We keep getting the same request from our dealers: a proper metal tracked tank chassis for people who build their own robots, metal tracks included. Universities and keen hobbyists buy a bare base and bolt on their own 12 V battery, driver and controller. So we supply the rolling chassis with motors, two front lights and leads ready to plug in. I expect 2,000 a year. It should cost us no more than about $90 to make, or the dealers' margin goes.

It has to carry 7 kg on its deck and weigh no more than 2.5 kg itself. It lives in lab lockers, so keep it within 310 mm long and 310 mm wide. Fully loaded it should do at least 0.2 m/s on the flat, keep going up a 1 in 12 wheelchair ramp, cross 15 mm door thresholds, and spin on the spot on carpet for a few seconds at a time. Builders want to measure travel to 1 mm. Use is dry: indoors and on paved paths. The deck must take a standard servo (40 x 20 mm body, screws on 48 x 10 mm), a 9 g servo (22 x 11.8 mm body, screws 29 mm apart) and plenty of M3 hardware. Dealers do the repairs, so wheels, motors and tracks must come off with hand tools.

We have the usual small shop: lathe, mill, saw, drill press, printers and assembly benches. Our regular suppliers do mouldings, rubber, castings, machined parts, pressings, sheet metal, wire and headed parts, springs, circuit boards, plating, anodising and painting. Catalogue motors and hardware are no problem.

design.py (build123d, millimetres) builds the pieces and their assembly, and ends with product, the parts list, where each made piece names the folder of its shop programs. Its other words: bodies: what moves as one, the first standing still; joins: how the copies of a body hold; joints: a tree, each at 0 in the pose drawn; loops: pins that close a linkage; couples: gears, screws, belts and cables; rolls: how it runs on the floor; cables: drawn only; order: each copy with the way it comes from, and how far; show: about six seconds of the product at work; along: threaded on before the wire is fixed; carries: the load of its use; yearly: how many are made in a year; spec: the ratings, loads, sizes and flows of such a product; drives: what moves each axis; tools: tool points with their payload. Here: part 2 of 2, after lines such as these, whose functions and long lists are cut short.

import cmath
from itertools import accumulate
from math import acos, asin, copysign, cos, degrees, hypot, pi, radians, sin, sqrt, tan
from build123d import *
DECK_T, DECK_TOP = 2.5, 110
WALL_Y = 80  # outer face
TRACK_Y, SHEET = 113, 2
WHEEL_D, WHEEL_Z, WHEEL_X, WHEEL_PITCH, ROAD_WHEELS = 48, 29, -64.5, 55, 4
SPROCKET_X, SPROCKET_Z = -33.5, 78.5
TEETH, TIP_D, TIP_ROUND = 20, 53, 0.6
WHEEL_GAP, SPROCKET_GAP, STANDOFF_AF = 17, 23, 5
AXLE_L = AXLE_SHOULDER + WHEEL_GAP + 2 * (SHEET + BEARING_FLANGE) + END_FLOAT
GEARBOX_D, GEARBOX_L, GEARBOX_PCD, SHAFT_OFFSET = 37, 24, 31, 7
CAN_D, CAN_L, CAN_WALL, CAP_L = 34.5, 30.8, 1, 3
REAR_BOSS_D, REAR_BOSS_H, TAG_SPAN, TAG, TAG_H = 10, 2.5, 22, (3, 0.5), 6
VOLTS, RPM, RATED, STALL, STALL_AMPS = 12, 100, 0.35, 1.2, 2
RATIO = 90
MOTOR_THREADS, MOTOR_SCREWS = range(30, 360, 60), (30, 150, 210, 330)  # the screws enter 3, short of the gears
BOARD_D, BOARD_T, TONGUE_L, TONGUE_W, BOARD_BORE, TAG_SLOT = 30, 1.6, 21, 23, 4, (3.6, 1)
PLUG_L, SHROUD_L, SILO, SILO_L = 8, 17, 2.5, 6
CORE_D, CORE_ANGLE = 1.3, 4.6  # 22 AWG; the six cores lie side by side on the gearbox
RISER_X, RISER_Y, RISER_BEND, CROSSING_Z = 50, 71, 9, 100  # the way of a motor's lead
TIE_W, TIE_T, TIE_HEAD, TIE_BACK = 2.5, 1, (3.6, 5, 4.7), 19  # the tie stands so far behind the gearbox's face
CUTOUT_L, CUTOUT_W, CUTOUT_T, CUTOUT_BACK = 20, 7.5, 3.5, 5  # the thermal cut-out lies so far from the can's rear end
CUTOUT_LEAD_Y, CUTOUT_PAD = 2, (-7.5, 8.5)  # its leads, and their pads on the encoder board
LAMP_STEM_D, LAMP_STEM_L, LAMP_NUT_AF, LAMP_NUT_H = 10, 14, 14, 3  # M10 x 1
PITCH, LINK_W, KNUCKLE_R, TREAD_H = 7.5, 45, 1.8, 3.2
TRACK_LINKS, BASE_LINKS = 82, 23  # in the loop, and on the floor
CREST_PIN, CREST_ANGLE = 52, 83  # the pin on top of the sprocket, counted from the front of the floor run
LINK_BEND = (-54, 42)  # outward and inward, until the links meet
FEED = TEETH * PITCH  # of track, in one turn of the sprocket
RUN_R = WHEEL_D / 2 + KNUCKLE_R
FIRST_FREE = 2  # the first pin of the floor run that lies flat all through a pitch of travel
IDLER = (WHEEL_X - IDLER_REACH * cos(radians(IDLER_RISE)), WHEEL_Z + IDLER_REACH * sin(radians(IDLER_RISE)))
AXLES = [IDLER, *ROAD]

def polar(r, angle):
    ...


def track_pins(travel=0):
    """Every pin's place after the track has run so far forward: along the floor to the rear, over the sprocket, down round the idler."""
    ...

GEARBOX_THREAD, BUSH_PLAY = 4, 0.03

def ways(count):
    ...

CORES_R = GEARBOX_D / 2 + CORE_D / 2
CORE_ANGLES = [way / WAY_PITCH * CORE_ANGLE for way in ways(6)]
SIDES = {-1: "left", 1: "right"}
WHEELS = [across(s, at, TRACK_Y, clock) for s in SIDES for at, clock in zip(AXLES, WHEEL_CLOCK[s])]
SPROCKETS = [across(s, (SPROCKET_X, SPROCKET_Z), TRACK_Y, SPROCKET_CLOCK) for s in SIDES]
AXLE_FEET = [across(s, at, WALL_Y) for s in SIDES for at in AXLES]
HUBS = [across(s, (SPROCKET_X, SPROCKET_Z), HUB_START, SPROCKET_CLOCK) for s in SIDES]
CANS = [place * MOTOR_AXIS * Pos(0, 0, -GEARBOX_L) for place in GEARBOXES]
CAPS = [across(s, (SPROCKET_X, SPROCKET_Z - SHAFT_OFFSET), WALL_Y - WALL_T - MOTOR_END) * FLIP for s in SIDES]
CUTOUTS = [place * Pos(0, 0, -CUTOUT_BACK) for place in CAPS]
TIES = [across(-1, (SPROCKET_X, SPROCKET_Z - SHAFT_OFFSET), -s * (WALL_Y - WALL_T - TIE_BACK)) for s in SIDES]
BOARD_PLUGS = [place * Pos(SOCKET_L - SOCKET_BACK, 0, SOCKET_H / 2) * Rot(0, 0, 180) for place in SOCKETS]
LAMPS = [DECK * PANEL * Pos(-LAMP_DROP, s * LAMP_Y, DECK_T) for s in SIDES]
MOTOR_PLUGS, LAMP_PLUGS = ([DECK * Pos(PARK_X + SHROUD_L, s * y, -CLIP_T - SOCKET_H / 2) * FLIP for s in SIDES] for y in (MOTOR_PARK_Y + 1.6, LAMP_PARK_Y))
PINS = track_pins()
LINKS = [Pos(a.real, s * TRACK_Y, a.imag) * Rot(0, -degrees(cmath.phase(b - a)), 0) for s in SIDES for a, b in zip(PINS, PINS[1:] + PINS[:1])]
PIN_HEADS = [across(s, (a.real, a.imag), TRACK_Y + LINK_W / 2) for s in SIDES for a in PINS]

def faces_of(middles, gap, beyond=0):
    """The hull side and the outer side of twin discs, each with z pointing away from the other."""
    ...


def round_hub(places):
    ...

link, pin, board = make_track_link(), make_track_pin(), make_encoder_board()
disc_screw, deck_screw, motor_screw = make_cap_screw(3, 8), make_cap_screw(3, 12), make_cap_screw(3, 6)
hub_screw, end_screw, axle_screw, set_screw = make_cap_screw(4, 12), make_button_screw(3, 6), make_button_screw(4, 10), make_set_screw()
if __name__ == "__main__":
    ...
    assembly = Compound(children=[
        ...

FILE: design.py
        *[place * disc_screw for place in round_hub(faces_of(WHEELS, WHEEL_GAP, SHEET) + faces_of(SPROCKETS, SPROCKET_GAP, SHEET))],  # Disc screw
        *[place * Pos(0, 0, AXLE_L) * end_screw for place in AXLE_FEET],  # Axle end screw
        *[place * link for place in LINKS],  # Track link
        *[place * pin for place in PIN_HEADS],  # Track pin
    ])


def thread(male, d, pitch, a, b):
    return {"male": male, "d": d, "pitch": pitch, "from": list(a), "to": list(b)}


def copies(name, count, group=0):
    """The names of the group-th set of so many copies."""
    return [f"{name}-{group * count + k + 1}" for k in range(count)]


GEARMOTOR = f"gear motor 37 mm, {VOLTS} V, {RPM} rpm, {RATED} N m, with spur gearbox and rear shaft; {STALL} N m and {STALL_AMPS} A stalled"
BEARING = "flanged ball bearing MF95ZZ 5 x 9 x 3"
LAMP = "bolt-in LED lamp 18 mm, M10 x 1 stem, white, 7 to 12 V, 0.5 W, with resistor and leads"
WHEEL_NAMES = [f"{side} {name}" for side in SIDES.values() for name in ("idler", *(f"wheel {k + 1}" for k in range(ROAD_WHEELS)))]
N = len(PINS)

pieces = {
    "Deck": {"folder": "deck", "material": "aluminium 5052-H32", "finish": "#1e1e1e anodised"},
    "Left side plate": {"folder": "left_side_plate", "material": "aluminium 5052-H32", "finish": "#1e1e1e anodised"},
    "Right side plate": {"folder": "right_side_plate", "material": "aluminium 5052-H32", "finish": "#1e1e1e anodised"},
    "Wheel disc": {"folder": "wheel_disc", "material": "aluminium 5052-H32", "finish": "aluminium"},
    "Inner sprocket disc": {"folder": "inner_sprocket_disc", "material": "aluminium 5052-H32", "finish": "aluminium"},
    "Outer sprocket disc": {"folder": "outer_sprocket_disc", "material": "aluminium 5052-H32", "finish": "aluminium"},
    "Wheel axle": {"folder": "wheel_axle", "material": "aluminium 6061-T6", "finish": "aluminium"},
    "Drive hub": {"folder": "drive_hub", "material": "aluminium 6061-T6", "finish": "aluminium"},
    "Track link": {"folder": "track_link", "material": "zinc", "finish": "zinc"},
    "Track pin": {"folder": "track_pin", "material": "stainless steel 304", "finish": "stainless steel"},
    "Encoder board": {"folder": "encoder_board", "material": "FR4", "finish": "black plastic"},
    "Gearbox": {"bought": GEARMOTOR, "material": "steel", "finish": "zinc steel", "grams": 70,
                "threads": [thread(False, 3, 0.5, (x, y - SHAFT_OFFSET, 0), (x, y - SHAFT_OFFSET, -GEARBOX_THREAD)) for x, y in (polar(GEARBOX_PCD / 2, angle) for angle in MOTOR_THREADS)]},
    "Output shaft": {"bought": GEARMOTOR, "material": "steel", "finish": "steel", "grams": 14},
    "Motor can": {"bought": GEARMOTOR, "material": "steel", "finish": "#b5b04a paint", "grams": 52},
    "Motor rotor": {"bought": GEARMOTOR, "material": "steel", "finish": "copper", "grams": 28},
    "Motor end cap": {"bought": GEARMOTOR, "material": "PA6", "finish": "dark grey plastic", "grams": 4},
    "Thermal cutout": {"bought": "bimetal thermal cut-out 20 x 7.5 x 3.5, normally closed, self-resetting, 5 A at 12 V DC, insulated case, with leads; temperature to be set by the stall test",
                       "material": "PA6", "finish": "black plastic", "grams": 1.2},
    "Encoder magnet": {"bought": "ferrite encoder magnet 14 x 3 for a 2 mm shaft, four poles", "material": "ferrite", "finish": "dark grey plastic", "grams": 1.6},
    "Encoder socket": {"bought": "Micro-Fit 3.0 header 43650-0600, 6 ways, right angle, 5 A", "material": "PA6", "finish": "black plastic", "grams": 1.4},
    "Encoder plug": {"bought": "Micro-Fit 3.0 receptacle 43645-0600, 6 ways, keyed and latched, 5 A", "material": "PA6", "finish": "black plastic", "grams": 1.2},
    "Motor lead plug": {"bought": "Micro-Fit 3.0 free-hanging plug 43640-0601, 6 ways, keyed, 5 A", "material": "PA6", "finish": "black plastic", "grams": 1.7},
    "Lamp lead plug": {"bought": "Micro-Fit 3.0 free-hanging plug 43640-0201, 2 ways, keyed, 5 A", "material": "PA6", "finish": "black plastic", "grams": 0.7},
    "Lead clip": {"bought": "self-adhesive flat cable clip 21 x 12, nylon", "material": "PA6", "finish": "black plastic", "grams": 0.8},
    "Lead tie": {"bought": "cable tie 2.5 x 160, nylon, 80 N", "material": "PA6", "finish": "black plastic", "grams": 0.4, "flexible": True},
    "Lamp body": {"bought": LAMP, "material": "aluminium", "finish": "chrome", "grams": 5, "threads": [thread(True, LAMP_STEM_D, 1, (0, 0, 0), (0, 0, -LAMP_STEM_L))]},
    "Lamp lens": {"bought": LAMP, "material": "PC", "finish": "clear", "grams": 0.5},
    "Lamp nut": {"bought": LAMP, "material": "steel", "finish": "zinc steel", "grams": 2, "threads": [thread(False, LAMP_STEM_D, 1, (0, 0, 0), (0, 0, LAMP_NUT_H))]},
    "Bearing outer ring": {"bought": BEARING, "material": "bearing steel", "finish": "steel", "grams": 0.52},
    "Bearing inner ring": {"bought": BEARING, "material": "bearing steel", "finish": "steel", "grams": 0.22},
    **{name: {"bought": f"hexagon standoff M3 x {length}, female-female, {STANDOFF_AF} across flats, brass", "material": "brass", "finish": "brass", "grams": round(0.125 * length, 1),
              "threads": [thread(False, 3, 0.5, (0, 0, z), (0, 0, length / 2)) for z in (0, length)]} for name, length in (("Wheel standoff", WHEEL_GAP), ("Sprocket standoff", SPROCKET_GAP))},
    **{name: {"bought": size, "finish": "stainless steel"} for name, size in (
        ("Deck screw", "ISO4762 M3x12"), ("Deck nut", "ISO10511 M3"), ("Disc screw", "ISO4762 M3x8"), ("Motor screw", "ISO4762 M3x6"), ("Hub screw", "ISO4762 M4x12"),
        ("Axle screw", "ISO7380 M4x10"), ("Axle end screw", "ISO7380 M3x6"))},
    "Hub washer": {"bought": "thick washer 4.3 x 9 x 2, hardened stainless steel", "material": "stainless steel 420", "finish": "stainless steel", "grams": 0.8},
    "Set screw": {"bought": "ISO4026 M4x5", "finish": "blackened steel"},
}

bodies, joints, couples = {"frame": ["Deck-1"]}, [], []
for k, (s, side) in enumerate(SIDES.items()):
    bodies[f"{side} sprocket"] = [f"{name}-{k + 1}" for name in ("Output shaft", "Drive hub", "Set screw", "Inner sprocket disc", "Outer sprocket disc", "Hub washer", "Hub screw")] + \
        copies("Sprocket standoff", 3, k) + copies("Disc screw", 6, len(WHEELS) + k)
    bodies[f"{side} rotor"] = [f"Motor rotor-{k + 1}", f"Encoder magnet-{k + 1}"]
    joints += [{"name": f"{side} drive", "type": "hinge", "on": "frame", "moves": f"{side} sprocket", "at": [SPROCKET_X, s * WALL_Y, SPROCKET_Z], "axis": [0, -1, 0]},
               {"name": f"{side} rotor", "type": "hinge", "on": "frame", "moves": f"{side} rotor", "at": list(CANS[k].position), "axis": [0, -1, 0]}]
    couples.append({"follows": f"{side} rotor", "drive": f"{side} drive", "ratio": RATIO, "between": [f"Motor rotor-{k + 1}", f"Output shaft-{k + 1}"], "unit": True})
for k, (name, place) in enumerate(zip(WHEEL_NAMES, WHEELS)):
    side = k // len(AXLES)
    bodies[name] = copies("Wheel disc", 2, k) + copies("Bearing outer ring", 2, k) + copies("Wheel standoff", 3, k) + copies("Disc screw", 6, k)
    joints.append({"name": name, "type": "hinge", "on": "frame", "moves": name, "at": list(place.position), "axis": [0, -1, 0]})


def bends(pins):
    """The angle at each pin, inward positive."""
    return [degrees(cmath.phase((pins[(k + 1) % TRACK_LINKS] - pin) / (pin - pins[k - 1]))) for k, pin in enumerate(pins)]


def link_on(wheel):
    """The link that a wheel runs on: under a road wheel, or where the upper run comes onto the idler."""
    rim = complex(*wheel) + complex(*polar(RUN_R, 105 if wheel == IDLER else 270))
    return min(range(N), key=lambda k: abs((PINS[k] + PINS[(k + 1) % N]) / 2 - rim))


# Each track is an endless chain that nothing holds but its wheels. Its floor run slides along under the road wheels, with the horns between their discs;
# the sprocket feeds it as a pinion does a rack, it turns the five wheels, and the chassis rolls on it.
# The slide follows one link down the floor run, which takes one turn of the sprocket; the links behind it do the same without end
loops, DRAWN = [], bends(PINS)
for n, (s, side) in enumerate(SIDES.items()):
    links, names, track = [f"{side} link {k + 1}" for k in range(N)], copies("Track link", N, n), f"{side} track"
    for k in [*range(FIRST_FREE, N), *range(FIRST_FREE)]:
        bodies[links[k]] = [names[k], f"Track pin-{n * N + k + 1}"]
        hinge = {"at": [PINS[k].real, s * TRACK_Y, PINS[k].imag], "axis": [0, -1, 0]}
        if k == FIRST_FREE:
            loops.append({"between": [links[k - 1], links[k]], **hinge})
            joints.append({"name": track, "type": "slide", "on": "frame", "moves": links[k], "at": hinge["at"], "axis": [1, 0, 0], "range": [0, FEED]})
        else:
            joints.append({"name": links[k], "type": "hinge", "on": links[k - 1], "moves": links[k], **hinge, "range": [bend - DRAWN[k] for bend in LINK_BEND], "limp": True})
    couples.append({"follows": track, "drive": f"{side} drive", "ratio": FEED / 360, "between": [names[CREST_PIN], f"Outer sprocket disc-{n + 1}"]})
    couples += [{"follows": WHEEL_NAMES[w], "drive": track, "ratio": degrees(2 / WHEEL_D), "between": [f"Wheel disc-{2 * w + 2}", names[link_on(at)]], "friction": True}
                for w, at in enumerate(AXLES, n * len(AXLES))]
ROLLING = [[name, *copies("Wheel disc", 2, k)] for k, name in enumerate(WHEEL_NAMES) if name.endswith("wheel 2")]


def running(travel):
    """Both drives, and the lie that the limp links take, after the chassis has run so far forward."""
    lie = {f"link {k + 1}": round(now - DRAWN[k], 5) for k, now in enumerate(bends(track_pins(travel))) if k != FIRST_FREE}
    return {f"{side} {name}": value for side in SIDES.values() for name, value in {"drive": 360 * travel / FEED, **lie}.items()}


joins = [[a, b, how] for first, second, count, how in (
    ("Track pin", "Track link", 2 * N, "press"), ("Bearing outer ring", "Wheel disc", 2 * len(WHEELS), "press"), ("Encoder magnet", "Motor rotor", 2, "glue"),
    ("Encoder board", "Motor end cap", 2, "solder"), ("Encoder board", "Motor end cap", 2, "glue"), ("Thermal cutout", "Motor can", 2, "glue"),
    ("Encoder socket", "Encoder board", 2, "solder"), ("Encoder plug", "Encoder socket", 2, "snap"),
    ("Lead tie", "Gearbox", 2, "tie"), ("Lamp lens", "Lamp body", 2, "glue"))
    for a, b in zip(copies(first, count), copies(second, count))]
joins += [[clip, "Deck-1", "glue"] for clip in copies("Lead clip", 4)]
joins += [[plug, clip, "clamp"] for plug, clip in zip(copies("Motor lead plug", 2) + copies("Lamp lead plug", 2), copies("Lead clip", 4))]


def put(names, way, travel):
    return {"put": [names] if isinstance(names, str) else names, "from": [round(v, 4) for v in way], "travel": travel}


def wheel_steps(k, out):
    steps = []
    for n, way in ((2 * k, -out), (2 * k + 1, out)):
        steps += [put(f"Wheel disc-{n + 1}", way, 10), put([f"Bearing outer ring-{n + 1}", f"Bearing inner ring-{n + 1}"], way, 10)]
        steps += [put(copies("Wheel standoff", 3, k), out, 10)] * (n == 2 * k) + [put(copies("Disc screw", 3, n), way, 15)]
    return steps


def side_steps(k, s):
    """One side plate with its motor, wheels and sprocket, built aside."""
    side, out, n = SIDES[s], Vector(0, s, 0), k + 1
    screws = 2 * (len(WHEELS) + k)
    wheels = range(k * len(AXLES), n * len(AXLES))
    return [
        *[{"group": WHEEL_NAMES[w], "steps": wheel_steps(w, out)} for w in wheels],
        {"group": f"{side} sprocket", "steps": [
            {"put": [f"Inner sprocket disc-{n}"]}, put(copies("Sprocket standoff", 3, k), out, 10), put(copies("Disc screw", 3, screws), -out, 15),
            put(f"Outer sprocket disc-{n}", out, 10), put(copies("Disc screw", 3, screws + 1), out, 15)]},
        {"group": f"{side} encoder", "steps": [{"put": [f"Encoder board-{n}"]}, put(f"Encoder socket-{n}", -out, 10), put(f"Encoder plug-{n}", (1, 0, 0), 12)]},
        {"group": f"{side} motor", "steps": [
            {"put": [f"{name}-{n}" for name in ("Gearbox", "Output shaft", "Motor can", "Motor rotor", "Motor end cap")]},
            put(f"@{side} encoder", -out, 15), put(f"Encoder magnet-{n}", -out, 10), put(f"Thermal cutout-{n}", (-1, 0, 0), 10), {"put": [f"Lead tie-{n}"], "in_place": "tied"}]},
        {"group": f"{side} side", "steps": [
            {"put": [f"{side.capitalize()} side plate-1"]}, put(f"@{side} motor", -out, 25), put(copies("Motor screw", 4, k), out, 15),
            put(copies("Wheel axle", len(AXLES), k), out, 10), put(copies("Axle screw", len(AXLES), k), -out, 15),
            put(f"Drive hub-{n}", out, 20), put(f"Set screw-{n}", HUBS[k].x_axis.direction, 8),
            put(f"@{side} sprocket", out, 35), put(f"Hub washer-{n}", out, 10), put(f"Hub screw-{n}", out, 15),
            *[put(f"@{WHEEL_NAMES[w]}", out, 30) for w in wheels],
            put(copies("Axle end screw", len(AXLES), k), out, 12)]}]


def track_steps(k, s):
    return [*[put(name, -place.z_axis.direction, 12) for name, place in zip(copies("Track link", N, k), LINKS[k * N:])],
            put(copies("Track pin", N, k), (0, s, 0), LINK_W + 2)]


# Every thread but those of the deck's lock nuts takes medium threadlocker. Axle and hub screws get 2 N m, set screws 1.2 N m, the axles' end screws 0.6 N m.
# A wheel's screws are tightened with a 5 mm pin through both bearings; a sprocket's on a spare hub, with a 3 mm pin through both index holes.
# The lead is plugged into its board on the bench. The board is then bonded to the motor's rear boss with epoxy and soldered to the tags, and the lead is tied to the gearbox.
# The thermal cut-out is bonded to the can with heat-conducting epoxy, and its leads are soldered to the board.
# The hub is pushed home on the shaft's end. An axle is held by its hexagon while its screw is done up.
# A track's closing pin is squeezed in with pliers and takes threadlocker; a pin that has been drawn is replaced by a new one.
# Last, each rear axle is pushed back in its slot by the spanner that holds it, until the rear run sags 3 mm, and its screw is done up with a bent key.
FORWARD = LAMPS[0].z_axis.direction
order = [
    *[step for k, s in enumerate(SIDES) for step in side_steps(k, s)],
    {"put": ["Deck-1"]},
    *[put([f"Lamp body-{n}", f"Lamp lens-{n}"], FORWARD, 20) for n in (1, 2)], put(copies("Lamp nut", 2), -FORWARD, 15),
    put(copies("Lead clip", 4), (0, 0, -1), 10), put(copies("Motor lead plug", 2) + copies("Lamp lead plug", 2), (1, 0, 0), 20),
    *[put(f"@{side} side", (0, 0, -1), 40) for side in SIDES.values()],
    put(copies("Deck screw", 4), (0, 0, 1), 15), put(copies("Deck nut", 4), (0, 0, -1), 10),
    *[step for k, s in enumerate(SIDES) for step in track_steps(k, s)],
]


def wire(d, colour, *stations):
    return {"d": d, "finish": f"{colour} plastic", "through": [["frame", [round(v, 2) for v in at], [round(v, 3) for v in Vector(way).normalized()]] for at, way in stations]}


# The kit has no battery, driver or switch: its leads end in four plugs under the rear of the deck, for the buyer's controller.
# Motor rail: 7 to 12 V (12 V rated) from the buyer's battery with a 5 A fuse, whose main switch is the stop. At 12 V a motor takes 0.7 A at its rated torque,
#   2 A stalled and 4 A for the moment of a reversal at full speed; plugs and copper bear 5 A. A resettable fuse on each board (holds 1.1 A, trips at 1.95 A) and, in series with it, a thermal cut-out on the can cut off a jammed motor.
#   Each motor hangs on one channel of the buyer's H-bridge: black and red cores (22 AWG), ways 1 and 6 of its lead, through its encoder board to its tags.
# Sensor rail: 5 V, 25 mA a board, from the controller: white (plus) and yellow (ground). Hall channels A and B go to two counter inputs: orange and green.
# Lamp rail: 7 to 12 V, 45 mA a lamp, switched by the controller behind a 0.5 A fuse of its own: red and black.
cables = []
for s, start, tie_at, end, lamp_at, lamp_end in zip(SIDES, BOARD_PLUGS, TIES, MOTOR_PLUGS, LAMPS, LAMP_PLUGS):
    for way, angle, colour in zip(ways(6), CORE_ANGLES, ("black", "white", "yellow", "orange", "green", "red")):
        a, b = (start * Pos(-PLUG_L, way, 0)).position, (end * Pos(-SHROUD_L, -way, 0)).position
        tied = (tie_at * Pos(*polar(CORES_R, copysign(angle, a.Z - start.position.Z)))).position
        riser = Vector(RISER_X - (tied.Z - start.position.Z), s * RISER_Y, SPROCKET_Z + RISER_BEND)
        cables.append(wire(CORE_D, colour, (a, (1, 0, 0)), (a + Vector(RISER_BEND, s * RISER_BEND, 0), (0, s, 0)),  # out of the plug and back to the gearbox
                           *[(tied + Vector(0, s * y, 0), (0, s, 0)) for y in (-TIE_W, TIE_W)],  # under the tie
                           *[((x, s * RISER_Y, tied.Z), (1, 0, 0)) for x in (tied.X + RISER_BEND, RISER_X - 2 * RISER_BEND)], (riser, (0, 0, 1)),  # along the side plate and up it
                           ((riser.X, s * (RISER_Y - 1.5 * RISER_BEND), CROSSING_Z), (0, -s, 0)), ((riser.X, b.Y + s * 1.5 * RISER_BEND, CROSSING_Z), (0, -s, 0)), (b, (1, 0, 0))))  # across under the deck
    for way, colour in zip(ways(2), ("red", "black")):
        a, b = (lamp_at * Pos(0, way, -LAMP_STEM_L)).position, (lamp_end * Pos(-SHROUD_L, -way, 0)).position
        cables.append(wire(1.2, colour, (a, -FORWARD), ((SPROCKET_X, (a.Y + b.Y) / 2, b.Z - 5), (1, 0, 0.15)), (b, (1, 0, 0))))
for s, cap_at, cutout_at in zip(SIDES, CAPS, CUTOUTS):
    for way in (-1, 1):  # past the board's edge and back onto its face
        a = (cutout_at * Pos(-(CAN_D + CUTOUT_T) / 2, way * CUTOUT_LEAD_Y, 0)).position
        b = (cap_at * Pos(CUTOUT_PAD[0], way * CUTOUT_PAD[1], REAR_BOSS_H + BOARD_T)).position
        beside = Vector(a.X, b.Y, a.Z)
        over = b - beside
        cables.append(wire(CORE_D, "black", (a, (0, -s, 0)), (beside, (0, -s, 0)), ((beside + b) / 2 - Vector(0, s * over.length / 2, 0), over), (b, (0, s, 0))))

product = {
    "name": "Full-metal tracked chassis",
    "yearly": 2000,
    "pieces": pieces, "bodies": bodies, "joins": joins, "joints": joints, "couples": couples, "loops": loops, "order": order,
    "drives": [{"joint": f"{side} drive", "by": [f"Gearbox-{k + 1}", f"Output shaft-{k + 1}"], "rated": RATED, "peak": STALL, "speed": 6 * RPM, "brake": False} for k, side in enumerate(SIDES.values())],  # speed unloaded
    "rolls": {"along": [-1, 0, 0], "wheels": ROLLING, "driven_by": ROLLING[0][0]},
    "cables": cables,
    "tools": [{"on": "Deck-1", "at": [0, 0, DECK_TOP], "payload_kg": 7}],
    "carries": [{"on": ["Deck-1"], "newtons": 69}],
    "spec": {"size": [270, 270, 110], "grams": 2100, "volts": VOLTS},
    "show": [{"light": True, "seconds": 0.5},
             *[{"move": running(k * PITCH / 3), "seconds": 0.05, "steady": True} for k in (*range(1, 3 * TEETH + 1), *reversed(range(3 * TEETH)))]],
}
